Laboratories that prepare DNA and RNA for sequencing must check fragment size first, and slab gels cost them hours of handwork. They need a benchtop electrophoresis instrument that draws samples from a microplate by itself, separates them in a reusable microfluidic chip and shows the result on its own touch screen. The operator loads plate, tubes and chip by hand from the front.

The chip is given: quartz, 62 × 96 × 2 mm, with ten wells at 12 mm pitch on top. A fragile capillary reaches 30 mm below it, 6 mm from one end; the detection point lies 81 mm from the capillary. Six wells need up to 2.7 kV, one needs suction and one pressure. The dye is excited at 635 nm and read at 700 nm.

We assemble in house and buy from ordinary job shops: casting, moulding, extrusion, printing, turning, sheet metal, milling, forming, coating and electronics.

| Target | Limit |
|---|---|
| Volume | 300 a year |
| Width × depth × height | 550 × 520 × 750 mm |
| Mass | 28 kg |
| Samples | 96- and 384-well SLAS plates up to 16 mm high, one 0.75 mL and one 0.2 mL tube; 0.2 kg in all |
| Plate barcode | read on the short end |
| Capillary to well centre | within 0.5 mm |
| Change of sample | 8 s at worst |
| Hand load on plate support and housing | 50 N |
| Spill retained | 30 mL |
| Detection point, chip to chip | ±1.5 mm sideways and in height |
| Chip temperature | 30 °C in a room of 18 to 25 °C |
| Supply | 100 to 240 V, 150 W |
| Safety | IEC 61010-1; opening any access stops motion, high voltage and hazardous light, even after one fault |
| Life | 250,000 samples |
| Cost | €9,000 to build, €15,000 for tooling |

# The design

**Move the plate, not the chip**

Either the capillary goes to the wells or the wells come to it. A travelling chip would take along its optics, six high-voltage leads and two air tubes, and every jolt would reach the capillary. The plate and tubes weigh 0.2 kg. So the chip stands still and a three-axis stage brings each well up to it.

A 384-well plate spans 103.5 × 67.5 mm between outer well centres, and the tubes stand beside it. Sipping needs 130 mm of sideways travel. Plate, tubes and guide are 167 mm long, so they sweep 297 mm.

**A tower with a low side room**

That sweep fills the whole 297 mm between the frame's uprights, with nothing left for the X motor or for the barcode reader, which must face the plate's short end from a distance. A full-height box some 490 mm wide would solve it, but would mostly enclose air. I keep a tower 320 mm wide and let the stage run out through an arch into a side housing whose top is 123 mm above the bench. X travel becomes 250 mm, Y 115 mm and Z 30 mm.

The price is headroom. The plate may be lifted fully only at or left of the tube position, and the control must enforce that.

**A frame that holds chip and optics together**

Folded sheet would be cheaper, but chip, lid and optics need one stiff floor. An 8 mm aluminium deck spans two 10 mm uprights, located by dowels. With about 2.8 kg (estimated) at mid-span, the plain 220 × 8 mm section sags 28 × 297³ / (48 × 69,000 × 9,390) = 0.02 mm. The window leaves 148 mm at the narrowest; that width all the way would sag 0.04 mm. Focus takes that up.

**Three axes under the capillary**

X and Y use NEMA 17 steppers whose shafts are 8 mm lead screws of 10 mm lead. One full step is 10 / 200 = 0.05 mm, against 0.5 mm allowed. Servos with encoders would add cost that this load doesn't need: some 2.7 kg (estimated) at 1 m/s² takes 2.7 N plus friction, and each drive gives 50 N at 100 mm/s.

Z has 2 mm lead. The thread's slope, 2 / (π × 7) = 0.09, is below the usual friction of about 0.15, so the plate stays up without power. It lifts about 6 N and has 100 N.

X runs on two 15 mm profile rails with three carriages, Y on one 12 mm rail with two, and Z on one 9 mm rail with a long carriage. A 50 N press on the tube end of the holder acts 113 mm sideways and 101 mm forward of the Z screw: 5.7 and 5.1 N·m. Their sum, 10.8 N·m, compares with the carriage's 18.6 N·m. The two M3 screws between holder and bracket sit 3.5 mm above the holder's lower edge and see 5,650 / 3.5 / 2 = 807 N each; the Z column's two see 5,650 / 5.5 / 2 = 514 N.

**A holder that keeps its spills**

Two leaf springs push the plate against three posts. The plate stands on islands in a basin with a closed rim. The basin holds 139 × 97 × 3 mm, about 39 mL after the islands, and a tray below it takes roughly 26 mL more.

**Reading one point in a channel**

An LED emits from too large an area and too wide a band to light only the channel. A collimated 635 nm, 10 mW laser diode enters an optics block, a dichroic mirror turns it down through an NA 0.5 objective, and the light at 700 nm returns through a pinhole to a photodiode.

Two small linear steppers move the optics ±2 mm sideways and in height. Focus carries about 0.6 kg (estimated), or 6 N, and its anti-backlash spring adds up to 5 N; the actuator gives 20 N. Sideways, two rails 26 mm apart carry the overhang.

**Voltage and air on one lid**

The wells lie at the chip's front and the detection point at its rear, so a lid hinged between them leaves the detection point free. Its acetal top plate carries six platinum electrodes and two O-rings, for suction and pressure. Each electrode pin is sunk in a raised turret; the surface path to the metal lid is 2 + 2.4 + 7 + 3.5 = 14.9 mm. The rings push with about 21 N (estimated) at a mean 32 mm from the hinge, so the latch, at 80 mm, holds 8.4 N of that, and 8.4 × 14 / 80 = 1.5 N from the spring that lifts the lid.

One diaphragm pump serves both air lines. It stands on the base on four gel mounts: 65 g on 1 N/mm floats at about 20 Hz, far from the optics.

**Mains, heat and moving leads**

Inlet, filter and supply stay behind a partition and a bulkhead. Four boards sit on the bulkhead's front, the distribution board on its back and the detector board on the optics. Door and lid each have two contacts, which hold two force-guided relays in series in the rails of motors, laser and high voltage.

Two 80 mm fans move 64 m³/h each. At half that flow, 150 W warms the air by 150 / (1.2 × 1,005 × 0.0178) = 7 K. Two cable chains take the leads to the X stage and the saddle.

**Processes for 300 a year**

Moulds for covers this size would exceed the €15,000 for tooling, so covers are laser-cut, folded aluminium sheet, 1.5 mm thick and 2 mm for the door. Frame plates are laser-cut and drilled, and milled where a face locates something. Most stage and optics parts are milled; pins and the optics' round parts are turned. The drip tray is vacuum-formed, which needs only a simple tool. Rails, motors, pump, valves, display, computer, hinges and optical elements are bought.

**Assembly and service**

The stage is built aside and set on the X carriages. The deck is finished on the bench and closed between the uprights, with bulkhead and shelf, while the tower lies on its side; the tower then drops onto the base. Covers and screen come last. The fan panel hangs on keyholes, the electrodes come off as one unit with their plug, and holes in the base admit a key to the Y drive.

**Check against the brief**

| Target | Verdict |
|---|---|
| Volume | met: no process needs a larger run |
| Size | met: about 492 × 464 × 655 mm over screw heads, handle and fan guards, within 550 × 520 × 750 mm |
| Mass | met: 24.5 kg of 28 kg |
| Samples | met: all wells and both tubes are in reach; at full lift a 16 mm plate clears the deck by 4 mm and the tubes' collars by 1.5 mm |
| Barcode | to be tested, at 41 mm or more |
| Well centre | to be tested, after teaching |
| Change of sample | met: 1.5 + 2.5 + 1.5 = 5.5 s over full strokes, and 0.14 s for acceleration at 1 m/s², of 8 s allowed |
| 50 N | to be tested; only the Z carriage is shown to hold by its rating, and the screws' preload has to be worked out against 807 and 514 N |
| Spill | met: about 65 mL, held level, against 30 mL |
| Detection point | to be tested: ±2 mm of travel leaves 0.5 mm each way for build errors and the chip's play |
| 30 °C | not met in a 25 °C room at 150 W: the air inside comes to 25 + 7 = 32 °C, and the chip can be heated, not cooled. Before release the model below needs a duct that brings room air to the chip first; its flow has to be worked out and tested, and leaves less for supply and computer |
| 2.7 kV | to be tested: the six channels are laid out for it |
| Supply | to be tested; display, computer, air, heater and fans take 62 W, and motors, high voltage and logic come on top; with the supply's own loss they have to be added up against 150 W |
| Safety | to be tested to IEC 61010-1, opening door and lid with each contact and relay failed in turn |
| Life | to be tested, chiefly the Z nut |
| Cost | not costed; folded covers, open-loop steppers and bought guides serve it |

I accept some weak spots. The plate is loaded inside the housing, not handed out. At the front of its travel the holder passes the arch by 3.2 mm and the side housing's wall by 2.7 mm. There are no encoders, so the axes must home again after every opening. The door has no lock, and that stays open: before release the time in which motion and high voltage die away must be worked out against a hand's reach, and a locking switch fitted if it is too long. The O-rings must come out monthly for cleaning.

design.py (build123d, millimetres) builds the pieces and their assembly, and ends with product, the parts list, where each made piece names the folder of its shop programs. Its other words: bodies: what moves as one, the first standing still; joins: how the copies of a body hold; joints: a tree, each at 0 in the pose drawn; after: joints that move first; holds_by: the pair that keeps a setting, or hand, or load; stops: copies that meet at the end of a range; couples: gears, screws, belts and cables; springs: their two ends; cables: drawn only; order: each copy with the way it comes from, and how far; show: about six seconds of the product at work; yearly: how many are made in a year; spec: the ratings, loads, sizes and flows of such a product; drives: what moves each axis; tools: tool points with their payload; unit: two parts of one bought reducer or screw. Part 1 of 5:

FILE: design.py
"""Benchtop microfluidic electrophoresis instrument: a three-axis plate robot under a fixed chip, with laser optics above it.

y = 0 is the rear face, +y runs toward the operator, +x toward the side housing.
"""

from functools import cache
from math import cos, pi, radians, sin, tan

from build123d import *


UP, DOWN, FORE, AFT, RIGHT, LEFT = (0, 0, 1), (0, 0, -1), (0, 1, 0), (0, -1, 0), (1, 0, 0), (-1, 0, 0)
SIDES = (-1, 1)
STANDING = (Align.CENTER, Align.CENTER, Align.MIN)
HANGING = (Align.CENTER, Align.CENTER, Align.MAX)


def at(x, y, z, way=UP):
    """A place whose z axis points the given way: out of a hole, or toward a screw's head."""
    return Plane((x, y, z), z_dir=way).location


def spots(points, z=0, way=UP):
    return [at(x, y, z, way) for x, y in points]


def on(frame, places):
    return [frame * place for place in places]


def row(middle, pitch, count):
    return [middle + pitch * (k - (count - 1) / 2) for k in range(count)]


def four(across, along, x=0, y=0):
    return [(x + i * across / 2, y + j * along / 2) for i in SIDES for j in SIDES]


def slant(v, w):
    """(y, z) of the point v down the screen's slope and w out of its face."""
    a = radians(LEAN)
    return CROWN_Y + v * sin(a) + w * cos(a), CROWN_Z - v * cos(a) + w * sin(a)


def under_roof(y):
    return ROOF_Z - SKIN / cos(radians(ROOF_RISE)) + y * tan(radians(ROOF_RISE))


def meets_roof(w):
    """(y, z) where the plane w out of the screen's face meets the roof's underside."""
    y, z = slant(0, w)
    y += (z - under_roof(y)) / (1 / tan(radians(LEAN)) + tan(radians(ROOF_RISE)))
    return y, under_roof(y)


# ---------------------------------------------------------------- sizes: threads and fits
PITCH = {2.5: 0.45, 3: 0.5, 4: 0.7, 5: 0.8, 20.32: 0.706}
CLEAR = {2.5: 2.9, 3: 3.4, 4: 4.5, 5: 5.5}
CAP = {2.5: (4.5, 2.5, 2), 3: (5.5, 3, 2.5), 4: (7, 4, 3), 5: (8.5, 5, 4)}  # head, its height, key
BUTTON = {3: (5.7, 1.65, 2), 4: (7.6, 2.2, 2.5)}
SUNK = {3: (6.72, 1.86, 2), 4: (8.96, 2.48, 2.5)}
CLINCH = {3: (6.3, 1.5, 4.2), 4: (7.9, 2, 5.4)}  # body, its height, shank
COUNTERBORE = 6.5
PRESS = 0.02  # a hole for a pressed pin is reamed so much under, a locating hole so much over
DOWEL_PLAY = 2  # of each pair of dowels the second stands in a slot, so much longer than wide
SEAT_PLAY = 0.2  # a rail or carriage is screwed down against one shoulder of its milled seat, which squares it; the other stands so far off
LEAD_IN, SHANK_L = 0.4, 7

# ---------------------------------------------------------------- sizes: the skin
SKIN = 1.5  # covers: thickness and inside bend radius
BEND = 2 * SKIN
HALF = 160  # half the tower's width
FRONT_HALF = HALF + SKIN  # the screen housing and the front panel: their cheeks stand one bend radius clear of the frame
FACE_HOLE = {3: 3.6, 4: 4.8}  # ISO 273 coarse, for the screws in their faces
HEM_Z = 22  # lower edge of all covers
SEAM, CORNER_GAP = 0.5, 0.2
EDGE_ROUND = 0.3  # painted covers that are too large for the tumbler have their cut edges brushed to this radius in the flat; drawn square
ROOF_Z, ROOF_RISE, ROOF_LENGTH, ROOF_CHEEK = 515, 7, 306, 298
ROOF_FLANGE_Z = 484
RETURN = 14  # the side covers' rear flanges
REAR_HALF = HALF - RETURN - SEAM
RELIEF = 8  # the open corner between the two bends
COVER_SCREW_X, COVER_SCREW_Z = 153, (42, 195, 348)
ROOF_SCREWS = [(s * 92, 492) for s in SIDES]
PANEL_Z = (76, 472)
PANEL_SCREW_X, KEYHOLE_Z, KEYHOLE_DROP, PANEL_MID_Z, PANEL_LOW_Z = 136, 464, 9, 240, 98
KEYHOLES = [(x, KEYHOLE_Z) for x in row(0, PANEL_SCREW_X, 3)]
SHELF_SCREW = (-57, PANEL_MID_Z)
PANEL_SCREWS = [(-PANEL_SCREW_X, PANEL_MID_Z), SHELF_SCREW, (PANEL_SCREW_X, PANEL_MID_Z), (-PANEL_SCREW_X, PANEL_LOW_Z)]
FANS = [(-95, 293), (77, 313)]
FAN, FAN_T, FAN_PITCH, FAN_BORE, FAN_HUB = 80, 25, 71.5, 76, 35  # standard 80 mm fan
GUARD, GUARD_T = 85, 11
GUARD_BORE, GUARD_HUB, GUARD_SPOKES, GUARD_MESH, GUARD_TURNS = 79, 16, 5, 5.5, (0, 180)
FAN_HOLES = [hole for x, z in FANS for hole in four(FAN_PITCH, FAN_PITCH, x, z)]
HATCH_SCREW_X, HATCH_SCREW_Z = 142.5, (33, 63)
HATCH_SCREWS = [(s * HATCH_SCREW_X, z) for s in SIDES for z in HATCH_SCREW_Z]
INLET, INLET_CUT, INLET_PITCH = (-111, 47), (27.5, 32), 40  # IEC 60320 C14
INLET_SCREWS = [(x, INLET[1]) for x in row(INLET[0], INLET_PITCH, 2)]
FILTER, FILTER_PITCH = (56, 64), 92
FILTER_SCREWS = [(x, FILTER[1]) for x in row(FILTER[0], FILTER_PITCH, 2)]
LEAN, CROWN_Y, CROWN_Z, HOOD = 17, 300, 655, 34  # the screen housing: lean, top front edge, depth
VENT_W, VENT_V = -27, (2.5, 99)  # the vent plate's outer face behind the screen's, and its edges down the slope
VENT_SCREWS = [(s * 146, v) for s in SIDES for v in (23, 75)]
VENT_HOLES = [(s * 60, 8) for s in SIDES]
SLOT, SLOT_PITCH, SLOT_COUNT, SLOT_ROWS = (4, 19), 8, 34, (26.5, 50.5)
WING_X, WING_Y, WING_Z = 329, (122, 431), 123  # the side housing
FIELD, FIELD_PITCH, FIELD_HOLE, KEY_HOLE = (235, 316), 9, 6, (300, 312, 11)
FOOT_H, FOOT_SEAT = 20, 5.6
FEET = [(-130, 15), (291, 142), (-130, 410), (291, 410)]
FRONT_Y, KNEE_Z, FRONT_FLANGE = 445, 181, 13.5
KNEE_V = (FRONT_Y - CROWN_Y) / sin(radians(LEAN))
DOOR_HALF, DOOR_T, DOOR_V, SILL_Z, DOOR_OPEN = 110, 2, 365, 60, 110
HINGE_X, HINGE_PITCH, HINGE_LEAF, HINGE_AXIS = 70, 25, 5, 5.5
HINGE_HALVES = [[(x, v) for s in SIDES for x in row(s * HINGE_X, HINGE_PITCH, 2)] for v in row(DOOR_V, HINGE_PITCH, 2)]  # the fixed leaves' holes, and the moving ones'
DISPLAY, DISPLAY_V, DISPLAY_WINDOW = (254, 327, 18), 174, (230, 306)  # 15 inch, upright
VESA = four(100, 100, 0, DISPLAY_V)  # VESA 100
POWER_BUTTON = (-125, 55)
DATA_PITCH, DATA_Z = 28, 440  # the sockets in the left cover
USB, RJ45 = (14.5, 7.5), (16, 14)  # their cut-outs: USB type A and RJ45
DATA_PORTS = list(zip(row(235, 42, 3), (RJ45, USB, USB)))
DATA_SCREWS = [(y, DATA_Z) for middle, _ in DATA_PORTS for y in row(middle, DATA_PITCH, 2)]
WING_SCREW_Y, WING_SCREW_Z = (175, 378), 36
LEDGE_Y, LEDGE = (128, 425), 9  # carries the side housing's inner edge

REAR = Plane.XZ.location  # (x, z) as seen from behind; the sheets lie below its z = 0
ROOF = Pos(0, 0, ROOF_Z) * Rot(ROOF_RISE, 0, 0)
SCREEN = Plane((0, CROWN_Y, CROWN_Z), RIGHT, (0, cos(radians(LEAN)), sin(radians(LEAN)))).location

# ---------------------------------------------------------------- sizes: the frame
BASE_T, SEAT = 8, 1
BASE_Z = FOOT_H + BASE_T
UPRIGHT_T = 10
OUTER = HALF - SKIN
INNER = OUTER - UPRIGHT_T
UPRIGHT_X = OUTER - UPRIGHT_T / 2
UPRIGHT_SCREW_Y, UPRIGHT_DOWEL_Y = (25, 110, 436), (78, 360)  # the left upright has both dowels; the deck spaces the right one from it
ARCH_Y, ARCH_Z, WINDOW_Y = (124, 430), 130, 418  # the right upright's arch, and the front edge of the left one's window
POST_T, POST_X, POST_TOP = 6, (127, HALF - BEND), 498
POST_SCREW_X, POST_SCREW_Z = 152.5, (120, 430)
TOP_RAIL_Z, TOP_RAIL_T = (448, POST_TOP), 12
TOP_RAIL_SCREWS = [(x, 491) for x in (133, 143)]
FRAME_T, FRAME_V, FRAME_SCREW_V = 6, (4, 340), (120, 320)
FRAME_W = VENT_W + SKIN
HINGE_BAR_V, HINGE_BAR_W = (344, 363), -SKIN - FRAME_T
HINGE_BAR_SCREWS = [(s * 152.5, 354) for s in SIDES]
SHORT_SPACER = -SKIN - FRAME_W - FRAME_T
HOOD_SPACERS = [(s * 145, 145) for s in SIDES]  # on the screen frame
HOOD_SCREWS = [(s * UPRIGHT_X, v) for s in SIDES for v in (385, 470)]  # into the uprights' front edges
SIDE_SCREWS = [(395, 148), slant(170, -44)]  # (y, z)
FRONT_SCREWS = [(s * UPRIGHT_X, z) for s in SIDES for z in (45, 148)]
STOP_Z, STOP_T, STOP_Y, STOP_SCREW_Y, STOP_NOTCH = 166, 8, 404, (410, 424), (11, 431)
FRONT_CLIPS = [(*slant(400, -32), LEAN), (425, 152, 0), (425, 76, 0)]  # y, z and lean on the left upright: they keep the leads of button and door switch above and ahead of the robot
DOOR_SWITCH_SIZE, DOOR_SWITCH_HEAD, DOOR_SWITCH_SUNK, SWITCH_BLOCK = (75, 25, 17), 12, 4.5, (40, 20, 37)  # it lies under the holder's way, at the door's opening edge
DOOR_SWITCH = Pos(0, FRONT_Y - 7, BASE_Z + SWITCH_BLOCK[2])  # under the mouth of its slot
DOOR_SWITCH_SCREWS = [(x, -7) for x in row(-33, 22, 2)]
TONGUE, TONGUE_FOOT, TONGUE_PITCH = (12, 2, 19), (30, 12, 3), 22
DOOR_TONGUE = DOOR_SWITCH * Plane((0, 7 - DOOR_T, DOOR_SWITCH_SIZE[2] / 2), RIGHT, AFT).location
CHASSIS_T, CHASSIS_FLANGE = 2, 20
SHELF_Z, BULKHEAD_Y, BULKHEAD_Z = 250, 120, (232, 512)
SHELF_SCREW_Y, BULKHEAD_SCREWS = (30, 100), [(BULKHEAD_Y + 11, z) for z in (275, 470)]
MAINS_GROMMET, TUBE_GROMMET = (-110, 70, 16), (-90, 205, 14)  # centre and hole
LOOM_GROMMETS, LOOM_HOLE = [(-18, 385), (-38, 292)], 30  # for data, and for power
PARTITION_Y, PARTITION_CLIP = 86, (-48, 110)  # its front face: all mains parts lie behind it
PARTITION_FEET = [(x, PARTITION_Y - 13) for x in row(0, 120, 3)]
PARTITION_HEADS = [(s * 90, PARTITION_Y + 11) for s in SIDES]
UPRIGHT_CLIP, BASE_CLIP = (115, 150), (245, 141)  # hold the fixed loom out of the robot's way
EARTHS = [(-75, 45), (-55, 45)]  # the inlet's earth core has the first screw to itself
DECK_Z, DECK_T, DECK_Y = 145, 8, (136, 356)
DECK_TOP = DECK_Z + DECK_T
DECK_SCREW_Y, DECK_DOWEL_Y = (170, 335), (200, 300)
DECK_WINDOW = (84, 118, 152, 224)

# ---------------------------------------------------------------- sizes: the plate robot
# rail: width, height, hole pitch, counterbore depth; carriage: height, gap, width, length, holes along, across, deep
GUIDE = {9: (9, 6.5, 20, 3.5, 10, 2, 20, 28.9, 10, 15, 3), "9 long": (9, 6.5, 20, 3.5, 10, 2, 20, 39.9, 16, 15, 3),
         12: (12, 8, 25, 4.5, 13, 3, 27, 34.7, 15, 20, 3.5), 15: (15, 10, 40, 4.5, 16, 4, 32, 42.1, 20, 25, 4)}
Z_GUIDE = "9 long"  # bears 18.6 N m in pitch and in yaw
NEMA17, NEMA17_PITCH, PILOT, NUT_CIRCLE, NUT_FLANGE = 42.3, 31, 22, 16, 3.5  # NEMA 17; Tr8 flanged nut
NUT_HOLES = [(NUT_CIRCLE / 2 * cos(radians(a)), NUT_CIRCLE / 2 * sin(radians(a))) for a in (45, 135, 225, 315)]
XY_LEAD, Z_LEAD = 10, 2
SIPPER_X, SIPPER_Y, SIPPER_Z = -3, 316, 129
BUFFER_TUBE, LADDER_TUBE = (-78, 0), (-78, 16)  # from the plate's centre
PLATE_X, PLATE_Y = SIPPER_X - BUFFER_TUBE[0], SIPPER_Y - BUFFER_TUBE[1]  # at rest the buffer stands under the sipper
X_ENDS, Y_ENDS, Z_TRAVEL = (-57, 193), (262, 377), 30  # of the plate's centre; the lowered holder clears arch and side housing all the way
X_TRAVEL, Y_TRAVEL = X_ENDS[1] - X_ENDS[0], Y_ENDS[1] - Y_ENDS[0]
AXIS_H, MOUNT_T, MOUNT_HALF, MOUNT_SCREW = 22, 10, 22, 8  # motor mounts and end blocks
END_TOP = 10
BUFFER_H, BUFFER_U = 8, 17
NUT_BLOCK_T, NUT_BLOCK_H, TONGUE_U, TONGUE_END, TONGUE_Z = 12, 12, (28, 36), 41, 1
SENSOR_PITCH, SENSOR_BASE = 19, 3
X_RAIL_Y, X_RAIL_MID, X_RAIL_L = (156, 356), 28, 340
X_SCREW_Y = 398
GUIDE_X, Y_SCREW_X = -20, -60  # the Y rail and the Y screw, from the plate's centre
X_CARRIAGES = [(GUIDE_X, X_RAIL_Y[0]), (GUIDE_X, X_RAIL_Y[1]), (-63, X_RAIL_Y[1])]
STAGE_Z, STAGE_T, STAGE_X, STAGE_Y = BASE_Z - SEAT + GUIDE[15][4], 8, (-86, -3), (136, 375)
STAGE_TOP = STAGE_Z + STAGE_T
Y_RAIL_MID, Y_RAIL_L = 257, 196
OVERHANG = 63  # from the Z screw to the plate's centre
Y_CARRIAGES = [(GUIDE_X, y) for y in row(0, 36, 2)]  # from here on y counts from the Z screw
SADDLE_Z, SADDLE_T, SADDLE_X, SADDLE_HALF = STAGE_TOP - SEAT + GUIDE[12][4], 11, (-37, 54), 36
Z_SCREW_X, Z_SENSOR_X = 24, -1
COLUMN_T, COLUMN_HALF, COLUMN_Z, COLUMN_SCREW, COLUMN_DOWEL = 9, 22, (36, 117), 10, 18
COLUMN_STEP = (11, 78)  # above it the column's front edge is set back, and the holder's rim rises past it
Z_RAIL_L, Z_CARRIAGE_Z = 70, 62
Z_RAIL_MID = Z_CARRIAGE_Z + Z_TRAVEL / 2
BRACKET_X, BRACKET_T = SADDLE_X[1] + COLUMN_T + GUIDE[Z_GUIDE][4] - 2 * SEAT, 7  # rail and carriage each lie in a milled seat
BRACKET_SCREW_Y, BRACKET_DOWEL_Y = (29, 46), (20, 55)
HOLDER_Z, HOLDER_T, BASIN_DEEP = 85, 10, 3
HOLDER_TOP, BASIN_Z = HOLDER_Z + HOLDER_T, HOLDER_T - BASIN_DEEP
MICROPLATE = (127.76, 85.48, 14.35)  # ANSI/SLAS 1 and 2
MOAT, BAY_MOAT, RIM = 5.6, 2.5, 1.5  # the basin reaches so far beyond the plate and the tube block; with its tray it holds 65 mL
BASIN_X, BASIN_Y = [size / 2 + MOAT for size in MICROPLATE[:2]]
PAD, PADS = 10, four(120, 78)  # the plate stands on these islands
POST_D, POST_SHANK, LEAF_T = 5, 4.5, 0.4
LEAF_FOOT, LEAF_ARM, LEAF_LEAN, LEAF_PAD, LEAF_AT = (6, 8), (0.5, 4.5), 18, 7, -27.5  # the pad covers the lowest flange, 2.41 high
LOCATORS = [(s * 45, -(MICROPLATE[1] + POST_D) / 2) for s in SIDES] + [((MICROPLATE[0] + POST_D) / 2, 0)]
LEAVES = [Pos(LEAF_AT, BASIN_Y - LEAF_FOOT[0], BASIN_Z) * Rot(0, 0, -90), Pos(LEAF_FOOT[0] - BASIN_X, LEAF_AT, BASIN_Z)]  # the front and the left spring
TRAY, TRAY_DEEP, TRAY_T, TRAY_SHEET = (110, 68), 5, 0.9, 1  # its sheet thins as it is drawn
TUBE_BLOCK, TUBE_SCREW_Y, TUBE_SUNK, TUBE_POCKET = (14, 52, 20), (-12.5, 28.5), 5.5, (6, 5.5)
TUBE_BLOCK_Y = sum(TUBE_SCREW_Y) / 2
TUBE_RIB, TUBE_GRIP = (4, 30), 8  # the collars rest on a rib that is narrower than the tubes, so that fingers reach their flanks
READER_X, READER_Z, READER_PITCH = 320, 104, 24  # the barcode reader's back
READER_FOOT = [(READER_X - 14, y) for y in row(SIPPER_Y, READER_PITCH, 2)]
STAGE_CLIP, SADDLE_CLIP, CLIP_T, CLIP_REACH = (-20, 152), (11, -30), 1.2, 12
LOOM_D, SADDLE_LEAD_D, THIN_LOOM_D = 8, 4, 6  # what the clips grip
MOTOR_CLIP = Plane((Z_SCREW_X + CLIP_REACH, -SADDLE_HALF, SADDLE_T / 2), RIGHT, AFT).location
CHAIN, CHAIN_ROOM, CHAIN_LINKS, CHAIN_PITCH = (17, 12.5), (10, 9.5), 15, 12.5  # both cable chains: outside, inside
LINK_L, LINK_EAR, LINK_HOLES = 12, 3, [(0, 12.5), (0, 20.5)]  # an end link
CHAIN_BLOCK_H, CHAIN_ARM_H, CHAIN_ARM_X = 14, 16, (41, 49)
CHAIN_R = (STAGE_TOP + CHAIN_BLOCK_H - BASE_Z) / 2
X_CHAIN_Y, Y_CHAIN_X, Y_CHAIN_Y = 109, 94, 157  # their lanes, and the Y chain's fixed link
CHAIN_TRAY_X, CHAIN_TRAY_Y, CHAIN_TRAY_SCREWS = (STAGE_X[1], 104), (138, 154, 298), [(3, 148), (15, 148)]

X_STAGE = Pos(PLATE_X, 0, STAGE_Z)
SADDLE = Pos(PLATE_X, PLATE_Y - OVERHANG, SADDLE_Z)
HOLDER = Pos(PLATE_X, PLATE_Y, HOLDER_Z)
COLUMN = Plane((PLATE_X + SADDLE_X[1], PLATE_Y - OVERHANG, 0), FORE, RIGHT).location
BRACKET = Plane((PLATE_X + BRACKET_X, PLATE_Y - OVERHANG, 0), FORE, RIGHT).location
# A screw drive lies along z from its motor's face, with y up.
NUT_HOME = MOUNT_T + BUFFER_H + NUT_BLOCK_T / 2
X_DRIVE = Plane((X_ENDS[1] + GUIDE_X + NUT_HOME, X_SCREW_Y, BASE_Z + AXIS_H), AFT, LEFT).location
Y_DRIVE = Plane((PLATE_X + Y_SCREW_X, Y_ENDS[0] - OVERHANG - NUT_HOME, STAGE_TOP + AXIS_H), LEFT, FORE).location
Z_DRIVE = SADDLE * Pos(Z_SCREW_X, 0, 0) * Rot(0, 0, 180)
X_NUT = X_DRIVE * Pos(0, 0, NUT_HOME + X_ENDS[1] - PLATE_X)
Y_NUT = Y_DRIVE * Pos(0, 0, NUT_HOME + PLATE_Y - Y_ENDS[0])
X_NUT_BLOCK, Y_NUT_BLOCK = X_NUT, Y_NUT * Rot(0, 180, 0)
X_END = X_DRIVE * Pos(0, 0, 2 * NUT_HOME + X_TRAVEL) * Rot(0, 180, 0)
Y_END = Y_DRIVE * Pos(0, 0, 2 * NUT_HOME + Y_TRAVEL) * Rot(0, 180, 0)
MOUNT_SENSOR = Plane((0, MOUNT_HALF, MOUNT_T / 2), RIGHT, FORE).location
SENSORS = [X_DRIVE * MOUNT_SENSOR, Y_DRIVE * MOUNT_SENSOR, SADDLE * Pos(Z_SENSOR_X, 0, SADDLE_T) * Rot(0, 0, -90)]
MOUNT_FEET = [at(s * MOUNT_SCREW, -AXIS_H, MOUNT_T / 2, AFT) for s in SIDES]
TONGUE_SCREWS = [at(u, NUT_BLOCK_H, 0, FORE) for u in TONGUE_U]
# The end links, fixed and moving: each chain leaves them along their x.
X_LINK = STAGE_X[0] + LINK_L / 2
X_LINKS = [Pos(sum(X_ENDS) / 2 + X_LINK, X_CHAIN_Y, BASE_Z), X_STAGE * Pos(X_LINK, X_CHAIN_Y, STAGE_T + CHAIN_BLOCK_H)]
Y_LINKS = [X_STAGE * Pos(Y_CHAIN_X, Y_CHAIN_Y, STAGE_T + CHASSIS_T) * Rot(0, 0, 90), SADDLE * Pos(Y_CHAIN_X, LINK_L / 2 - SADDLE_HALF, SADDLE_T + CHAIN_ARM_H) * Rot(0, 0, 90)]
CHAIN_ARM = SADDLE * Pos(0, LINK_L / 2 - SADDLE_HALF, SADDLE_T)

# ---------------------------------------------------------------- sizes: chip interface, optics and air
SPOT_Y, WORKING = 235, 16  # the detection spot, and the objective's distance from it
CHIP_HALF, CHIP_Y, QUARTZ_Z, QUARTZ_T = 31, (226, 322), 159, 2
WELL_TOP, WELL_PITCH, WELL_ROWS = 170.6, 12, (294, 306)
WELLS = [(x, WELL_ROWS[0]) for x in row(0, WELL_PITCH, 5)] + [(x, WELL_ROWS[1]) for x in row(0, -WELL_PITCH, 5)]
ACTIVE = [WELLS[n - 1] for n in (1, 3, 4, 7, 8, 10)]
NEST_HALF, NEST_Y, NEST_T, HEATER_T, FOIL_T, SIPPER_SLOT = 42, (220, 346), 9, 2, 0.5, 12
CHIP_PLAY, HEATER_RIM = 0.2, 3.5
CHIP_LEAD, CHIP_SLOPE, SLOT_FLARE = 2, 30, 14  # the pocket's lead-in: depth and angle; the sipper's slot widens by more than the rails let the chip turn
SILL_HALF = CHIP_HALF - 2  # ahead of the rails the nest is narrower than the chip, and two lanes 20 wide are free for the fingers
CHIP_RAIL_X, CHIP_RAIL_Y, CHIP_RAIL_H, FINGER_Y = CHIP_HALF + CHIP_PLAY + CHIP_LEAD * tan(radians(CHIP_SLOPE)), (280, 296), 5, (296, 316)
NEST_SCREWS = [(s * x, y) for s in SIDES for x, y in ((37.5, 268), (22, 338))]
LID_Y, LID_Z, LID_OPEN, LATCH_R = 268, 171, 75, 80  # the lid's axis; its pieces count from there
OVERTRAVEL = 0.4  # degrees that the lid can be pushed past its latch
TOP_PLATE_HALF, TOP_PLATE_U, TOP_PLATE_T = NEST_HALF, (14, 50), 10
RING_BORE, RING_CORD, RING_SEAT = 5, 2.5, 1.6  # 20% squeeze at 40 Shore A: 21 N on both rings, 10 N on the latch
RING_GROOVE = (5.4, 11)  # the ring is stretched 8% over the boss, which holds it when the lid opens and backs it against the vacuum
TOP_PLATE_SCREWS, TOP_PLATE_SUNK = [(s * 37, u) for s in SIDES for u in (18.5, 45.5)], 6.5
ELECTRODES = [(x, y - LID_Y) for x, y in ACTIVE]
SEALED = [ELECTRODES[0], ELECTRODES[-1]]  # well 1 has the vacuum that sips, well 10 the pressure that primes; the others stay open to the air
ELECTRODE_D, ELECTRODE_L, ELECTRODE_PIN, COLLAR_W, PORT_W = 2, 21, 5, 12, 5.5  # the tips end 1 over the wells' floor
TURRET_H, TURRET_R, TURRET_GAP, TURRET_BORE = 7, 4.5, 3.5, 4.2  # the pins stand sunk in a turret of the top plate: 15 of creepage to the lid
BARB_THREAD, PORT_DEEP = 10, 11.2
PORTS = [at(-TOP_PLATE_HALF, y - LID_Y, PORT_W, LEFT) for y in WELL_ROWS]
LID_T, LID_U, LID_HALF, LUG_T, LUG, LID_CLIP, MAGNET_W = 8, (8, 86), 60, 8, 6, (35, 36), -3.5
LID_RESTS, LID_REST_H = [(s * (LID_HALF - LUG_T / 2), LID_Y + LATCH_R) for s in SIDES], 8
HINGE_BLOCK_X, HINGE_BLOCK_T, HINGE_BLOCK_SCREWS = 43.2, 8, (-5, 5)
LID_EARTH, DECK_EARTH = (-18, 66), (-72, 318)
LID_STOP = (-(LUG + 2) * cos(radians(LID_OPEN)) - 10 * sin(radians(LID_OPEN)), -(LUG + 2) * sin(radians(LID_OPEN)) + 10 * cos(radians(LID_OPEN)))
SPRING_X, SPRING_U, SPRING_W, ANCHOR_Y = -58, 12, 14, 195
LATCH_X, LATCH_STROKE, BOLT_D, BOLT_HOLE, SOLENOID_SIZE = LID_HALF + 2, 4, 6, 7, (50, 36, 33)
LATCH_SCREWS = [(LATCH_X + x, LID_Y + LATCH_R - 23) for x in (7, 35)]
LID_SWITCH, SWITCH_PITCH = Pos(-LID_HALF - 9, LID_Y + LATCH_R - 5, DECK_TOP) * Rot(0, 0, -90), 14
TAG, TAG_D, CADDY_T = (22, 237), 14, 2.5  # the chip's tag, on the caddy beside the objective
RFID_SIZE, RFID_PITCH = (62, 18, 4), 18
RFID = Pos(TAG[0] + 39, TAG[1], DECK_TOP + SHORT_SPACER)  # between its screws; its antenna looks down on the tag from 6.5
HV_SOCKET, HV_SOCKET_SIZE, HV_SOCKET_PITCH = Pos(112, LID_Y, DECK_TOP), (22, 44, 12), 52  # on the lid's axis
HV_PLUG_SIZE, HV_FLANGE, HV_JACK_PITCH = (18, 26, 17), 3, 36  # the plug passes the lid's window with the top plate
HV_DECK_CLIP, HV_WALL_CLIP = (126, 222), (120, 370)
DUMP_D, DUMP_FLANGE = 12, (14, 1.5)
OPTICS_TRAVEL, FINE_RAIL_L, SLIDE_T = 2, 40, 10
ALIGN_Y, ALIGN_HALF, ALIGN_DEEP, ALIGN_GAUGE = 162, 22, 27, 26
FINE_SEAT, FINE_SEAT_AT, MAST_REBATE = (FINE_RAIL_L + 8, GUIDE[9][0] + SEAT_PLAY), Pos(0, -SEAT_PLAY / 2), 2
ALIGN_EAR, EAR_T, EAR_HOLE = (44, 34), 6, 3.8  # each rod finds its own place in its ear's hole before its nut is tightened
ALIGN_FLAG, FOCUS_FLAG, FLAG_RIM, HOME_LEAD = (-28, 0), (-28, 22), 6, 3  # the pins that the two home sensors see
ALIGN_Z = DECK_TOP - SEAT + GUIDE[9][4]
MAST_Y = ALIGN_Y + ALIGN_DEEP - MAST_REBATE + SLIDE_T  # the mast's front face
MAST_SCREWS = [(s * 15, ALIGN_Z + SLIDE_T / 2) for s in SIDES]
NEMA11, NEMA11_PITCH, ACTUATOR_H, ACTUATOR_T, ACTUATOR_FEET, ROD, ROD_THREAD = 28, 23, 15, 8, 18, 20, 12
OBJECTIVE_D, OBJECTIVE_L, RMS = 27, 40, 20.32  # RMS objective thread
BLOCK_Z = QUARTZ_Z + QUARTZ_T + WORKING + OBJECTIVE_L
BLOCK_X, BLOCK_HALF, BLOCK_H, BEAM_H, BEAM_D, SPIGOT, SPIGOT_L, GLASS_D, GLASS_T = (-20, 28), 18, 60, 25, 10, 16, 7, 12.5, 3
BLOCK_SCREWS, BLOCK_DOWEL_Z, BLOCK_DOWEL_IN = four(31, 40, 0, 27), row(BLOCK_H / 2, 42, 2), 6.5
FOCUS_X, FOCUS_EAR, FOCUS_Z = -45, 45, BLOCK_Z + BLOCK_H / 2
DETECTOR_H, DETECTOR_POSTS = 25, [(-15, -13), (23, 13)]
LAMP_SCREW_Y, LAMP_SCREW_Z = (-5, 5), 16
PUMP_MOUNT_H, PUMP_HOLES = 10, four(36, 24)
PUMP = Pos(-15, 40, BASE_Z + PUMP_MOUNT_H)  # on the base, far from the optics
RESERVOIR, RESERVOIR_SIZE = Pos(-90, 228, DECK_TOP) * Rot(0, 0, 90), (34, 62)  # between the vacuum's gallery and the pump
TRAP, TRAP_SIZE = Pos(-90, 334, DECK_TOP) * Rot(0, 0, 90), (22, 40)  # between the lid and the vacuum's valve, where the door shows it
VESSEL_EARS = 10
MANIFOLDS = [Pos(-127, y, DECK_TOP) for y in (300, 185)]  # vacuum and pressure
MANIFOLD_SIZE, VALVE_Y, VALVE_PITCH = (36, 56, 20), (-9, 9), 22
MANIFOLD_SCREWS, MANIFOLD_GRIP = [(-12, -23), (12, 23)], 10
GALLERY_X, OUTLET_X = -3, 3
MANIFOLD_PORTS = [at(GALLERY_X, s * MANIFOLD_SIZE[1] / 2, 5, (0, s, 0)) for s in SIDES] + [at(MANIFOLD_SIZE[0] / 2, y, 5, RIGHT) for y in VALVE_Y]

LID = Pos(0, LID_Y, LID_Z)
BLOCK = Pos(0, SPOT_Y, BLOCK_Z)
MAST = Pos(0, MAST_Y - SLIDE_T, 0) * REAR  # (x, z); the plate lies below z = 0
FOCUS_PLATE = Pos(0, SPOT_Y - BLOCK_HALF - SLIDE_T, BLOCK_Z) * REAR
ALIGN_RAILS = [Pos(0, y, DECK_TOP - SEAT) for y in row(ALIGN_Y, -ALIGN_GAUGE, 2)]
FOCUS_RAIL = Plane((0, MAST_Y - SEAT, FOCUS_Z), UP, FORE).location
ALIGN_DRIVE = Plane((ALIGN_EAR[0] + ROD, ALIGN_Y + ALIGN_EAR[1], DECK_TOP + ACTUATOR_H), AFT, LEFT).location
FOCUS_DRIVE = Plane((FOCUS_X, MAST_Y + ACTUATOR_H, BLOCK_Z + FOCUS_EAR + ROD), LEFT, DOWN).location
SENSORS += [Pos(ALIGN_FLAG[0] - HOME_LEAD, ALIGN_Y, DECK_TOP - SEAT) * Rot(0, 0, 90), Plane((FOCUS_FLAG[0], MAST_Y, BLOCK_Z + FOCUS_FLAG[1] + HOME_LEAD), RIGHT, FORE).location]
ACTUATOR_SEATS = [at(s * ACTUATOR_FEET, -ACTUATOR_H, ACTUATOR_T / 2, AFT) for s in SIDES]
LASER = BLOCK * Plane((BLOCK_X[1], 0, BEAM_H), UP, RIGHT).location
DICHROIC = Pos(0, 0, BEAM_H) * Rot(0, -45, 0)
HINGE_BLOCKS = [Plane((s * (HINGE_BLOCK_X + HINGE_BLOCK_T / 2), LID_Y, LID_Z), FORE, RIGHT).location for s in SIDES]
HINGE_BLOCK_FEET = [at(y, DECK_TOP - LID_Z, 0, AFT) for y in HINGE_BLOCK_SCREWS]
LID_SPRING = (7, 0.8, LID_Y + SPRING_U - ANCHOR_Y - 6)  # outside, wire, fitted length
SLIDE_SPRING = (8, 0.6, ROD - ACTUATOR_T)
SET_SCREWS = [(0, BLOCK_H - SPIGOT_L / 2), (BLOCK_X[1] - SPIGOT_L / 2, BEAM_H)]
LASER_D, LASER_L, SINK_D, FINS = 12, 30, 24, row(15, 5, 4)
LENS_SEAT, PINHOLE_Z, PINHOLE_T = -1, 20, 0.5
PINHOLE_D, LENS_TUBE_D, LENS_TUBE_H = 9.5, 24, 21.5
CELL_D, CELL_T, CELL_FLOAT = 13, 5, 1.1  # four set screws centre the pinhole's cell on the spot's image, so far each way: 44 mrad
CELL_SCREWS = [Rot(0, 0, turn) * at(LENS_TUBE_D / 2, 0, LENS_TUBE_H - CELL_T / 2, RIGHT) for turn in (0, 90, 180, 270)]
LAMP_KNEE = Plane((0, -20, 0), LEFT, UP)
LAMP = Plane((BLOCK_X[0], 0, 0), AFT, LEFT).location  # y up, z away from the block
SINK_SCREW = at(SINK_D / 2, 0, 3.3, RIGHT)
DOOR_STOPS = [Pos(-INNER, STOP_Y, STOP_Z), Pos(INNER, STOP_Y, STOP_Z + STOP_T) * Rot(0, 180, 0)]

# ---------------------------------------------------------------- sizes: the electrics
BOARD_T, STANDOFF_L, BOARD_EDGE = 1.6, 10, 4
BOARDS = {  # size, and x, z on the bulkhead
    "Motion board": (160, 100, 60, 310), "High-voltage board": (250, 106, 0, 456), "Pressure board": (80, 90, -98, 305), "Laser board": (60, 44, -98, 378), "Distribution board": (140, 54, 62, 280)}
MOTION, HIGH, AIR, DRIVER, POWER = BOARDS  # the last stands behind the bulkhead
CHANNELS, MODULE_X, MODULE_PIN, MODULE_END = row(2, 37, len(ACTIVE)), -11, 3.8, -8  # on the high-voltage board: each channel's middle, and its module's output pins
CREEPAGE_SLOT, DIVIDER_X = (16, 2), 4
HIGH_SUPPORTS = [CHANNELS[k] + 21.4 for k in (1, 3)]  # take the push of the wells' plugs
DETECTOR_BOARD = (48, 36)
SUPPLY, SUPPLY_HOLES = (-87, 400), (77, 117)
COMPUTER, COMPUTER_HOLES, COMPUTER_EAR = (72, 375), (100, 124), 2
COMPUTER_SCREWS = four(*COMPUTER_HOLES, *COMPUTER)
BULKHEAD = Pos(0, BULKHEAD_Y, 0) * REAR  # (x, z); the sheet lies above z = 0
PARTITION = Pos(0, PARTITION_Y, 0) * REAR
LOOM_CLIPS = [(15, 243), (127, 243)]  # the moving loom's, and the fixed one's
DETECTOR = BLOCK * Pos(0, 0, BLOCK_H + DETECTOR_H + BOARD_T) * Rot(180, 0, 0)


def board_place(name):
    x, z = BOARDS[name][2:]
    if name == POWER:
        return Plane((x, BULKHEAD_Y - STANDOFF_L, z), RIGHT, AFT).location
    return Plane((x, BULKHEAD_Y - CHASSIS_T + STANDOFF_L, z), LEFT, FORE).location


def board_holes(name, x=0, y=0, side=1):
    across, along = [size - 2 * BOARD_EDGE for size in BOARDS[name][:2]]
    return four(across, along, x, y) + [(x, y + along / 2), *[(x + side * u, y - along / 2) for u in HIGH_SUPPORTS]] * (name == HIGH)


def rail_holes(size, length):
    pitch = GUIDE[size][2]
    return row(0, pitch, int((length - 10) // pitch) + 1)


def stop_pins(travel, size=9):
    """Along and across a 9 mm rail: the two 3 mm pins that its carriage meets."""
    return [(s * (GUIDE[size][7] + travel + 3) / 2, 7.5) for s in SIDES]


STANDOFFS = [hole for name in (MOTION, HIGH, AIR, DRIVER) for hole in board_holes(name, *BOARDS[name][2:], -1)]
REAR_STANDOFFS = board_holes(POWER, *BOARDS[POWER][2:])
X_RAIL_SCREWS = [(X_RAIL_MID + x, y) for y in X_RAIL_Y for x in rail_holes(15, X_RAIL_L)]
X_CARRIAGE_SCREWS = [hole for x, y in X_CARRIAGES for hole in four(*GUIDE[15][8:10], x, y)]
Y_RAIL_SCREWS = [(GUIDE_X, Y_RAIL_MID + y) for y in rail_holes(12, Y_RAIL_L)]
Y_CARRIAGE_SCREWS = [hole for x, y in Y_CARRIAGES for hole in four(GUIDE[12][9], GUIDE[12][8], x, y)]
Z_RAIL_SCREWS = [(0, Z_RAIL_MID + z) for z in rail_holes(9, Z_RAIL_L)]
Z_CARRIAGE_SCREWS = four(GUIDE[Z_GUIDE][9], GUIDE[Z_GUIDE][8], 0, Z_CARRIAGE_Z)
Z_STOPS = [(y, Z_RAIL_MID + z) for z, y in stop_pins(Z_TRAVEL, Z_GUIDE)]
COLUMN_DOWELS = [(s * COLUMN_DOWEL, SADDLE_Z + SADDLE_T / 2) for s in SIDES]
BRACKET_SCREWS, BRACKET_DOWELS = [[(y, HOLDER_Z + BASIN_Z / 2) for y in pair] for pair in (BRACKET_SCREW_Y, BRACKET_DOWEL_Y)]
DECK_DOWELS = [(y, DECK_Z + DECK_T / 2) for y in DECK_DOWEL_Y]
FINE_RAIL_SCREWS = [(x, 0) for x in rail_holes(9, FINE_RAIL_L)]
SENSOR_HOLES = [(x, 0) for x in row(0, SENSOR_PITCH, 2)]
WING_BLOCKS = [Pos(WING_X - SKIN - 6, y, BASE_Z) for y in WING_SCREW_Y]
WING_BLOCK_FEET = [(0, y) for y in row(0, 16, 2)]
MOTOR_L, Z_MOTOR_L, ACTUATOR_L, Z_SCREW_L, JOURNAL_L = 40, 28, 32, 54, 8
FILTER_SIZE, SUPPLY_SIZE, COMPUTER_SIZE, READER_SIZE = (72, 22, 45), (159, 97, 30), (140, 110, 40), (40, 24, 22)
INLET_PINS, FILTER_TAB_X = [(-7, 3), (7, 3), (0, 7)], (-26, -16, 16, 26, 0)  # the filter's: line in, line out, earth
TERMINALS = dict(zip(("L", "N", "earth", "0 V", "5 V", "15 V", "24 V"), row(-12.25, 9.5, 7)))
PLUGS = {  # where each connector stands on its board
    MOTION: {"X motor": (-62, -42), "X home": (-48, -42), "Y motor": (-33, -42), "Y home": (-19, -42), "Z motor": (-4, -42), "Z home": (10, -42), "align": (26, -42), "focus": (42, -42),
             "latch": (56, -42), "lamp": (66, -42), "power": (62, 41), "laser": (46, 42), "pressure": (32, 42), "USB": (0, 44), "interlock": (-22, 42), "high voltage": (-36, 42),
             "detector": (-54, 42), "align home": (-73, 8), "focus home": (-73, 22)},
    HIGH: {"power": (108, 45), "bus": (-108, 46), "earth": (119, 12), **{f"well {k}": (u + DIVIDER_X, -46) for k, u in enumerate(CHANNELS, 1)}},
    AIR: {**{name: (u, -33) for name, u in zip(("pump", "valve 1", "bleed 1", "valve 2", "bleed 2", "heater"), row(0, -11, 6))},
          "power": (-24, 37), "bus": (-6, 38), "vacuum": (28, 8), "pressure": (28, 24)},
    DRIVER: {"power": (-22, 0), "control": (-14, -16), "laser": (12, -16)},
    POWER: {"supply": (-49, -20), "motion": (-28, -20), "high voltage": (-12, -21), "laser": (0, -21), "pressure": (11, -21), "computer": (23, -20), "fan 1": (35, -21), "fan 2": (44, -21),
            "door": (22, 22), "lid": (37, 22), "bus": (52, 22)},
    "Detector board": {"signal": (14, 11)},
}


# ---------------------------------------------------------------- features
def drill(places, d, depth):
    with Locations(*places):
        Cylinder(d / 2, depth, align=HANGING, mode=Mode.SUBTRACT)


def drill_blind(places, d, depth):
    """Ends in the drill's point."""
    drill(places, d, depth)
    with Locations(*below(places, depth)):
        Cone(0, d / 2, d / 2 / tan(radians(59)), align=HANGING, mode=Mode.SUBTRACT)


def tap(places, size, depth):
    """A blind thread, drilled three pitches deeper."""
    drill(places, size, depth)
    drill_blind(places, round(size - PITCH[size], 1), depth + 3 * PITCH[size])


def bore(places, d, depth):
    """A seat with its lead-in."""
    drill(places, d, depth)
    with Locations(*places):
        Cone(d / 2, d / 2 + LEAD_IN, LEAD_IN, align=HANGING, mode=Mode.SUBTRACT)


def counterbore(places, sunk, depth):
    """For an M3 cap screw."""
    drill(places, CLEAR[3], depth)
    drill(places, COUNTERBORE, sunk)


def countersink(places, size, depth):
    head = SUNK[size][0]
    drill(places, CLEAR[size], depth)
    with Locations(*places):
        Cone(CLEAR[size] / 2, head / 2, (head - CLEAR[size]) / 2, align=HANGING, mode=Mode.SUBTRACT)


def locate(places, d, depth):
    """For two dowels: a reamed hole, and a slot that points at it and takes up any error in their pitch."""
    hole, slot = places
    drill([hole], d + PRESS, depth)
    with BuildSketch(Plane(slot.position, slot.position - hole.position, Plane(slot).z_dir)) as way:
        SlotCenterToCenter(DOWEL_PLAY, d + PRESS)
    extrude(way.sketch, -depth, mode=Mode.SUBTRACT)


def sink_seats(places, size):
    """A shallow milled pocket, whose floor lies at each place."""
    long, wide = size
    for place in places:
        extrude(box(-long / 2, long / 2, -wide / 2, wide / 2, 3.5, Plane(place)), SEAT, mode=Mode.SUBTRACT)


def below(places, depth):
    return [place * Pos(0, 0, -depth) for place in places]


def far_side(places, depth):
    """The same holes as seen from the piece that lies beyond them."""
    return [place * Pos(0, 0, depth) * Rot(180, 0, 0) for place in places]


def seen_from(frame, places):
    return on(frame.inverse(), places)


def outline(points, radius=0, plane=Plane.XY):
    """A sketch through the points; a third number is that corner's own radius."""
    with BuildSketch() as sketch:
        Polygon(*[p[:2] for p in points], align=None)
        for x, y, *own in points:
            if r := own[0] if own else radius:
                fillet(sketch.vertices().sort_by_distance((x, y, 0))[0], r)
    face = sketch.sketch.face()
    return plane * (face if face.normal_at().Z > 0 else -face)


def mirrored(half):
    """The corners of a whole outline from those of its right half."""
    return half + [(-x, *rest) for x, *rest in half[::-1]]


def box(x0, x1, y0, y1, radius=0, plane=Plane.XY):
    return outline([(x0, y0), (x1, y0), (x1, y1), (x0, y1)], radius, plane)


def past(edge, angle, t=SKIN, r=None):
    """The plane of a flange, after the bend that begins on edge's x axis, runs on along its y and turns toward its z."""
    r = r or t
    centre = t + r if angle > 0 else -r
    return Plane(edge.location * Pos(0, 0, centre) * Rot(angle, 0, 0) * Pos(0, 0, -centre))


def fold(edge, angle, shape, t=SKIN, r=None):
    """A bend and its flange. The flange's outline counts from the bend's end, and its first two corners lie there."""
    r = r or t
    axis = Axis(edge.from_local_coords((0, 0, t + r if angle > 0 else -r)), edge.x_dir * (1 if angle > 0 else -1))
    with BuildPart() as flange:
        revolve(edge.location * box(shape[0][0], shape[1][0], 0, t, plane=Plane.XZ), axis, abs(angle))
        extrude(outline(shape, plane=past(edge, angle, t, r)), t)
    return flange.part


def strip(x0, x1, length):
    return [(x0, 0), (x1, 0), (x1, length), (x0, length)]


# ---------------------------------------------------------------- the skin
@cache
def side_cover():
    """Drawn in (y, z), its outer face on z = 0."""
    rim, front, top = -HOOD - SEAM, FRONT_Y - FRONT_FLANGE - SEAM, ROOF_Z - RELIEF
    knee = slant((CROWN_Z - KNEE_Z + SEAM + rim * sin(radians(LEAN))) / cos(radians(LEAN)), rim)
    flat = RETURN - BEND
    with BuildPart() as cover:
        extrude(outline([(BEND, HEM_Z), (front, HEM_Z), (front, knee[1]), knee, meets_roof(rim), (BEND, under_roof(BEND))]), SKIN)
        add(fold(Plane((BEND, 0, 0), FORE, UP), 90, [(HEM_Z, 0), (top, 0), (top, 3.5), (top - flat + 3.5, flat), (HEM_Z, flat)]))
        drill([at(0, z, HALF - COVER_SCREW_X, LEFT) for z in COVER_SCREW_Z], CLEAR[4], SKIN)
        drill(spots(SIDE_SCREWS, SKIN), CLEAR[3], SKIN)
    return cover.part


def make_left_cover():
    with BuildPart() as cover:
        add(side_cover())
        with BuildSketch():  # for the data sockets
            for y, size in DATA_PORTS:
                with Locations((y, DATA_Z)):
                    RectangleRounded(*size, 1)
        extrude(amount=SKIN, mode=Mode.SUBTRACT)
        drill(spots(DATA_SCREWS, SKIN), CLEAR[3], SKIN)
    return cover.part


def make_right_cover():
    with BuildPart() as cover:
        add(side_cover().mirror(Plane.XY))
        extrude(box(ARCH_Y[0], FRONT_Y, 0, WING_Z, 3), -SKIN, mode=Mode.SUBTRACT)  # the robot's way into the side housing
        add(fold(Plane((0, WING_Z, -SKIN), LEFT, UP), 90, strip(-LEDGE_Y[1], -LEDGE_Y[0], LEDGE)))
    return cover.part


def make_roof():
    angle = 90 - ROOF_RISE
    start = BEND * tan(radians(angle / 2))
    span, deep, inside = HALF - RELIEF, ROOF_Z - ROOF_FLANGE_Z - start, HALF - SEAM
    edge = Plane((0, start, 0), RIGHT, DOWN)
    half = [(HALF, start), (HALF, ROOF_CHEEK), (inside, ROOF_CHEEK), (inside, ROOF_LENGTH)]
    mitre = [(span, 3.5), (REAR_HALF, 3.5 + span - REAR_HALF), (REAR_HALF, deep)]
    with BuildPart() as roof:
        extrude(outline(half + [(-x, y) for x, y in half[::-1]]), -SKIN)
        add(fold(edge, angle, [(-span, 0), (span, 0), *mitre, *[(-x, y) for x, y in mitre[::-1]]]))
        drill(seen_from(ROOF, on(REAR, spots(ROOF_SCREWS))), CLEAR[4], SKIN)
    return roof.part


def make_rear_panel():
    with BuildPart() as panel:
        with BuildSketch():
            add(box(-REAR_HALF, REAR_HALF, *PANEL_Z, 1))
            with Locations(*FANS):
                Circle(FAN_BORE / 2, mode=Mode.SUBTRACT)
            with Locations(*[(x, z - KEYHOLE_DROP / 2) for x, z in KEYHOLES]):
                SlotCenterToCenter(KEYHOLE_DROP, CLEAR[4], rotation=90, mode=Mode.SUBTRACT)
            with Locations(*[(x, z - KEYHOLE_DROP) for x, z in KEYHOLES]):
                Circle(4.5, mode=Mode.SUBTRACT)
        extrude(amount=-SKIN)
        drill(spots(PANEL_SCREWS + FAN_HOLES), CLEAR[4], SKIN)
    return panel.part


def make_rear_hatch():
    with BuildPart() as hatch:
        with BuildSketch():
            add(box(-REAR_HALF, REAR_HALF, HEM_Z, PANEL_Z[0] - SEAM, 1))
            with Locations(INLET):
                RectangleRounded(*INLET_CUT, 2, mode=Mode.SUBTRACT)
        extrude(amount=-SKIN)
        drill(spots(HATCH_SCREWS), CLEAR[3], SKIN)
        drill(spots(FILTER_SCREWS), CLEAR[4], SKIN)
        drill(spots(INLET_SCREWS), CLINCH[3][2], SKIN)
    return hatch.part

def make_screen_housing():
    """Drawn across and down the slope, its outer face on z = 0."""
    side, deep, cut, end = FRONT_HALF - BEND, HOOD - BEND, SKIN, KNEE_V - SKIN
    half = [(side - cut, BEND), (side, BEND + cut), (side, end), (DOOR_HALF, end), (DOOR_HALF, DOOR_V - SEAM, 2)]
    top = [(HALF - CORNER_GAP, 3), (HALF - CORNER_GAP, deep)]
    cheek = fold(Plane((side, 0, 0), FORE, DOWN), 90, [(BEND + cut, 0), (end, 0), (end - deep * tan(radians(LEAN)), deep, 1), (0, deep, 2), (0, BEND + cut)])
    with BuildPart() as housing:
        extrude(outline(mirrored(half)), -SKIN)
        add(fold(Plane((0, BEND, 0), RIGHT, DOWN), 90, [(cut - side, 0), (side - cut, 0), *top, *[(-x, y) for x, y in top[::-1]]]))
        add([cheek, cheek.mirror(Plane.YZ)])
        with BuildSketch():
            with Locations((0, DISPLAY_V)):
                RectangleRounded(*DISPLAY_WINDOW, 3)
        extrude(amount=-SKIN, mode=Mode.SUBTRACT)
        drill(spots(HINGE_HALVES[0]), CLEAR[4], SKIN)
        drill(spots(HOOD_SCREWS), FACE_HOLE[4], SKIN)
        drill(spots(HOOD_SPACERS), FACE_HOLE[3], SKIN)
    return housing.part


def make_vent_plate():
    with BuildPart() as plate:
        with BuildSketch():
            add(box(SEAM - HALF, HALF - SEAM, *VENT_V, 1))
            with Locations(*[(x, v) for x in row(0, SLOT_PITCH, SLOT_COUNT) for v in SLOT_ROWS]):
                SlotOverall(SLOT[1], SLOT[0], rotation=90, mode=Mode.SUBTRACT)
        extrude(amount=SKIN)
        drill(spots(VENT_SCREWS, SKIN), CLEAR[4], SKIN)
        drill(spots(VENT_HOLES, SKIN), CLEAR[3], SKIN)
    return plate.part


def make_side_housing():
    """Its top lies on z = 0."""
    x1, y0, y1, cut, deep = WING_X - BEND, WING_Y[0] + BEND, WING_Y[1] - BEND, SKIN, WING_Z - HEM_Z - BEND
    x0 = HALF + SKIN + CORNER_GAP  # clear of the ledge's bend
    end = fold(Plane((0, y0, 0), RIGHT, DOWN), 90, [(x0, 0), (x1 - cut, 0), (WING_X, BEND + cut), (WING_X, deep), (HALF, deep), (HALF, BEND)])
    a, b = WING_Y[0] + SKIN + CORNER_GAP, WING_Y[1] - SKIN - CORNER_GAP
    with BuildPart() as housing:
        with BuildSketch():
            add(outline([(x0, y0), (x1 - cut, y0), (x1, y0 + cut), (x1, y1 - cut), (x1 - cut, y1), (x0, y1)]))
            with Locations(FIELD):
                with GridLocations(FIELD_PITCH, FIELD_PITCH, 12, 8):
                    Circle(FIELD_HOLE / 2, mode=Mode.SUBTRACT)
            with Locations(KEY_HOLE[:2]):
                Circle(KEY_HOLE[2] / 2, mode=Mode.SUBTRACT)
        extrude(amount=-SKIN)
        add([end, end.mirror(Plane((0, sum(WING_Y) / 2, 0), z_dir=FORE))])
        add(fold(Plane((x1, 0, 0), FORE, DOWN), 90, [(y0 + cut, 0), (y1 - cut, 0), (b, 3), (b, deep), (a, deep), (a, 3)]))
        drill([at(WING_X, y, WING_SCREW_Z - WING_Z, RIGHT) for y in WING_SCREW_Y], CLEAR[3], SKIN)
    return housing.part


def make_dust_filter():
    with BuildPart() as pad:
        with BuildSketch():
            RectangleRounded(116, 84, 4)
        extrude(amount=-1)
    return pad.part


def make_front_panel():
    """Drawn in (x, z), its outer face on z = 0 and its flanges above."""
    side, top = FRONT_HALF - BEND, KNEE_Z - SEAM
    half = [(side, HEM_Z), (side, top), (DOOR_HALF, top), (DOOR_HALF, SILL_Z, 2)]
    cheek = fold(Plane((side, 0, 0), AFT, UP), 90, strip(-top, -HEM_Z, FRONT_FLANGE - BEND))
    with BuildPart() as panel:
        extrude(outline(mirrored(half)), SKIN)
        add([cheek, cheek.mirror(Plane.YZ)])
        drill(spots([POWER_BUTTON], SKIN), 16.2, SKIN)
        drill(spots(FRONT_SCREWS, SKIN), FACE_HOLE[4], SKIN)
    return panel.part


def make_door():
    """Lifts over both the chip and the plate; its lower edge is the handle, and carries the tongue that the switch catches."""
    t, half = DOOR_T, DOOR_HALF - 1
    lead = 2 * t * tan(radians(LEAN / 2))
    knee = Plane((0, KNEE_V - lead, 0), LEFT, DOWN)
    drop = slant(KNEE_V, 0)[1] - lead - SILL_Z - 1 - 2 * t
    with BuildPart() as door:
        extrude(outline([(-half, DOOR_V + SEAM, 2), (half, DOOR_V + SEAM, 2), (half, KNEE_V - lead), (-half, KNEE_V - lead)]), -t)
        add(fold(knee, LEAN, strip(-half, half, drop), t))
        add(fold(Plane(past(knee, LEAN, t).location * Pos(0, drop, 0)), -90, [(-half, 0), (half, 0), (half, 6, 2), (-half, 6, 2)], t))
        drill(spots(HINGE_HALVES[1]), CLINCH[4][2], t)
        drill(seen_from(SCREEN, pair(DOOR_TONGUE, TONGUE_PITCH)), FACE_HOLE[3], t)
    return door.part


# ---------------------------------------------------------------- the frame
def make_base_plate():
    """Its top lies on z = 0."""
    side, rear, front = OUTER - SEAM, SKIN + SEAM, FRONT_Y - SKIN - SEAM
    wing, y0, y1 = WING_X - SKIN - SEAM, WING_Y[0] + SKIN + SEAM, WING_Y[1] - SKIN - SEAM
    floor = Pos(0, 0, BASE_Z)
    with BuildPart() as base:
        extrude(outline([(-side, rear, 3), (side, rear, 3), (side, y0, 0.5), (wing, y0, 3), (wing, y1, 3), (side, y1, 0.5), (side, front, 3), (-side, front, 3)]), -BASE_T)
        with BuildSketch():
            with Locations(*[(X_RAIL_MID, y) for y in X_RAIL_Y]):
                RectangleRounded(X_RAIL_L + 14, GUIDE[15][0] + 0.1, 6.5)
        extrude(amount=-SEAT, mode=Mode.SUBTRACT)
        drill(spots(X_RAIL_SCREWS + READER_FOOT + [BASE_CLIP]) + seen_from(floor, on(X_LINKS[0], spots(LINK_HOLES)) + on(PUMP, spots(PUMP_HOLES, -PUMP_MOUNT_H))), 3, BASE_T)
        drill(spots(EARTHS + PARTITION_FEET) + seen_from(floor, on(DOOR_SWITCH, spots(DOOR_SWITCH_SCREWS, -SWITCH_BLOCK[2]))), 4, BASE_T)
        drill(spots(FEET), 5, BASE_T)
        drill(spots([(s * UPRIGHT_X, y) for s in SIDES for y in UPRIGHT_SCREW_Y]), CLEAR[4], BASE_T)
        locate(spots([(-UPRIGHT_X, y) for y in UPRIGHT_DOWEL_Y]), 4, BASE_T)
        drill(far_side(seen_from(floor, on(X_DRIVE, MOUNT_FEET) + on(X_END, MOUNT_FEET)), 0), CLEAR[3], BASE_T)
        drill(spots([(p.position.X, p.position.Y) for p in on(Y_DRIVE, MOUNT_FEET) + on(Y_END, MOUNT_FEET)]), COUNTERBORE, BASE_T)  # for the key, to change the Y drive
        drill(seen_from(floor, [b * p for b in WING_BLOCKS for p in spots(WING_BLOCK_FEET)]), CLEAR[3], BASE_T)
    return base.part


def upright(side):
    """Drawn in (y, z), from z = 0 toward +x. The right one stands on an arch, through which the robot passes."""
    t, rear, front, bar = UPRIGHT_T, SKIN + POST_T, FRONT_Y - SKIN, 22
    face, step, mid = -SKIN, FRAME_V[1] + 5, t / 2
    out, way = (t, UP) if side > 0 else (0, DOWN)
    arch = [(ARCH_Y[0], BASE_Z), (ARCH_Y[0], ARCH_Z, 6), (ARCH_Y[1], ARCH_Z, 6), (ARCH_Y[1], BASE_Z)] * (side > 0)
    seat = [slant(HINGE_BAR_V[1] + 1, face), slant(HINGE_BAR_V[1] + 1, HINGE_BAR_W), slant(step, HINGE_BAR_W)]
    corner = rear + 12
    spine = (BULKHEAD_Y - 6, BULKHEAD_Y + 22)
    place = Plane((side * UPRIGHT_X - mid, 0, 0), FORE, RIGHT).location
    with BuildPart() as plate:
        with BuildSketch():
            add(outline([(rear, BASE_Z), *arch, (front, BASE_Z), (front, KNEE_Z), slant(KNEE_V - 2, face), *seat, (*slant(step, FRAME_W), 2),
                         meets_roof(FRAME_W), (corner, under_roof(corner)), (corner, POST_TOP, 3), (rear, POST_TOP)]))
            add(box(rear + bar, PARTITION_Y - 6, BASE_Z + bar, PANEL_MID_Z - 14, 10), mode=Mode.SUBTRACT)
            add(box(rear + bar, spine[0], PANEL_MID_Z + 14, POST_TOP - 8, 10), mode=Mode.SUBTRACT)
            add(outline([(spine[1], DECK_TOP + 8), (395, DECK_TOP + 8), (395, 195), slant(125, -54), (spine[1], under_roof(spine[1]) - bar)], 10), mode=Mode.SUBTRACT)
            if side < 0:
                add(box(X_CHAIN_Y - 9, WINDOW_Y, BASE_Z + 16, ARCH_Z + 4, 10), mode=Mode.SUBTRACT)
        extrude(amount=t)
        tap([at(y, BASE_Z, mid, AFT) for y in UPRIGHT_SCREW_Y], 4, 10)
        if side < 0:
            drill_blind([at(y, BASE_Z, mid, AFT) for y in UPRIGHT_DOWEL_Y], 4 - PRESS, 10)
            drill(spots([clip[:2] for clip in FRONT_CLIPS], t), 3, t)
        else:
            drill(spots([UPRIGHT_CLIP], t), 3, t)
        tap(seen_from(place, [at(side * COVER_SCREW_X, rear, z, AFT) for z in COVER_SCREW_Z]), 4, 10)
        tap(seen_from(place, [at(side * POST_SCREW_X, rear, z, AFT) for z in POST_SCREW_Z]), 3, 8)
        tap(seen_from(place, on(SCREEN, spots([(side * UPRIGHT_X, v) for v in FRAME_SCREW_V], FRAME_W))), 4, 11)
        tap(seen_from(place, on(SCREEN, spots([HINGE_BAR_SCREWS[side > 0]], HINGE_BAR_W))), 3, 7.5)
        faces = on(SCREEN, spots(HOOD_SCREWS, face)) + [at(x, front, z, FORE) for x, z in FRONT_SCREWS]
        tap(seen_from(place, [screw for screw in faces if screw.position.X * side > 0]), 4, 8)
        drill(spots(SIDE_SCREWS, t), 3, t)
        through = [(y, DECK_Z + DECK_T / 2) for y in DECK_SCREW_Y] + [(y, PANEL_MID_Z) for y in SHELF_SCREW_Y] + BULKHEAD_SCREWS
        countersink(spots(through, out, way), 4, t)
        locate(spots(DECK_DOWELS, t), 4, t)
        countersink(spots([(y, STOP_Z + STOP_T / 2) for y in STOP_SCREW_Y], out, way), 3, t)
    return plate.part


def make_left_upright():
    return upright(-1)


def make_right_upright():
    return upright(1)
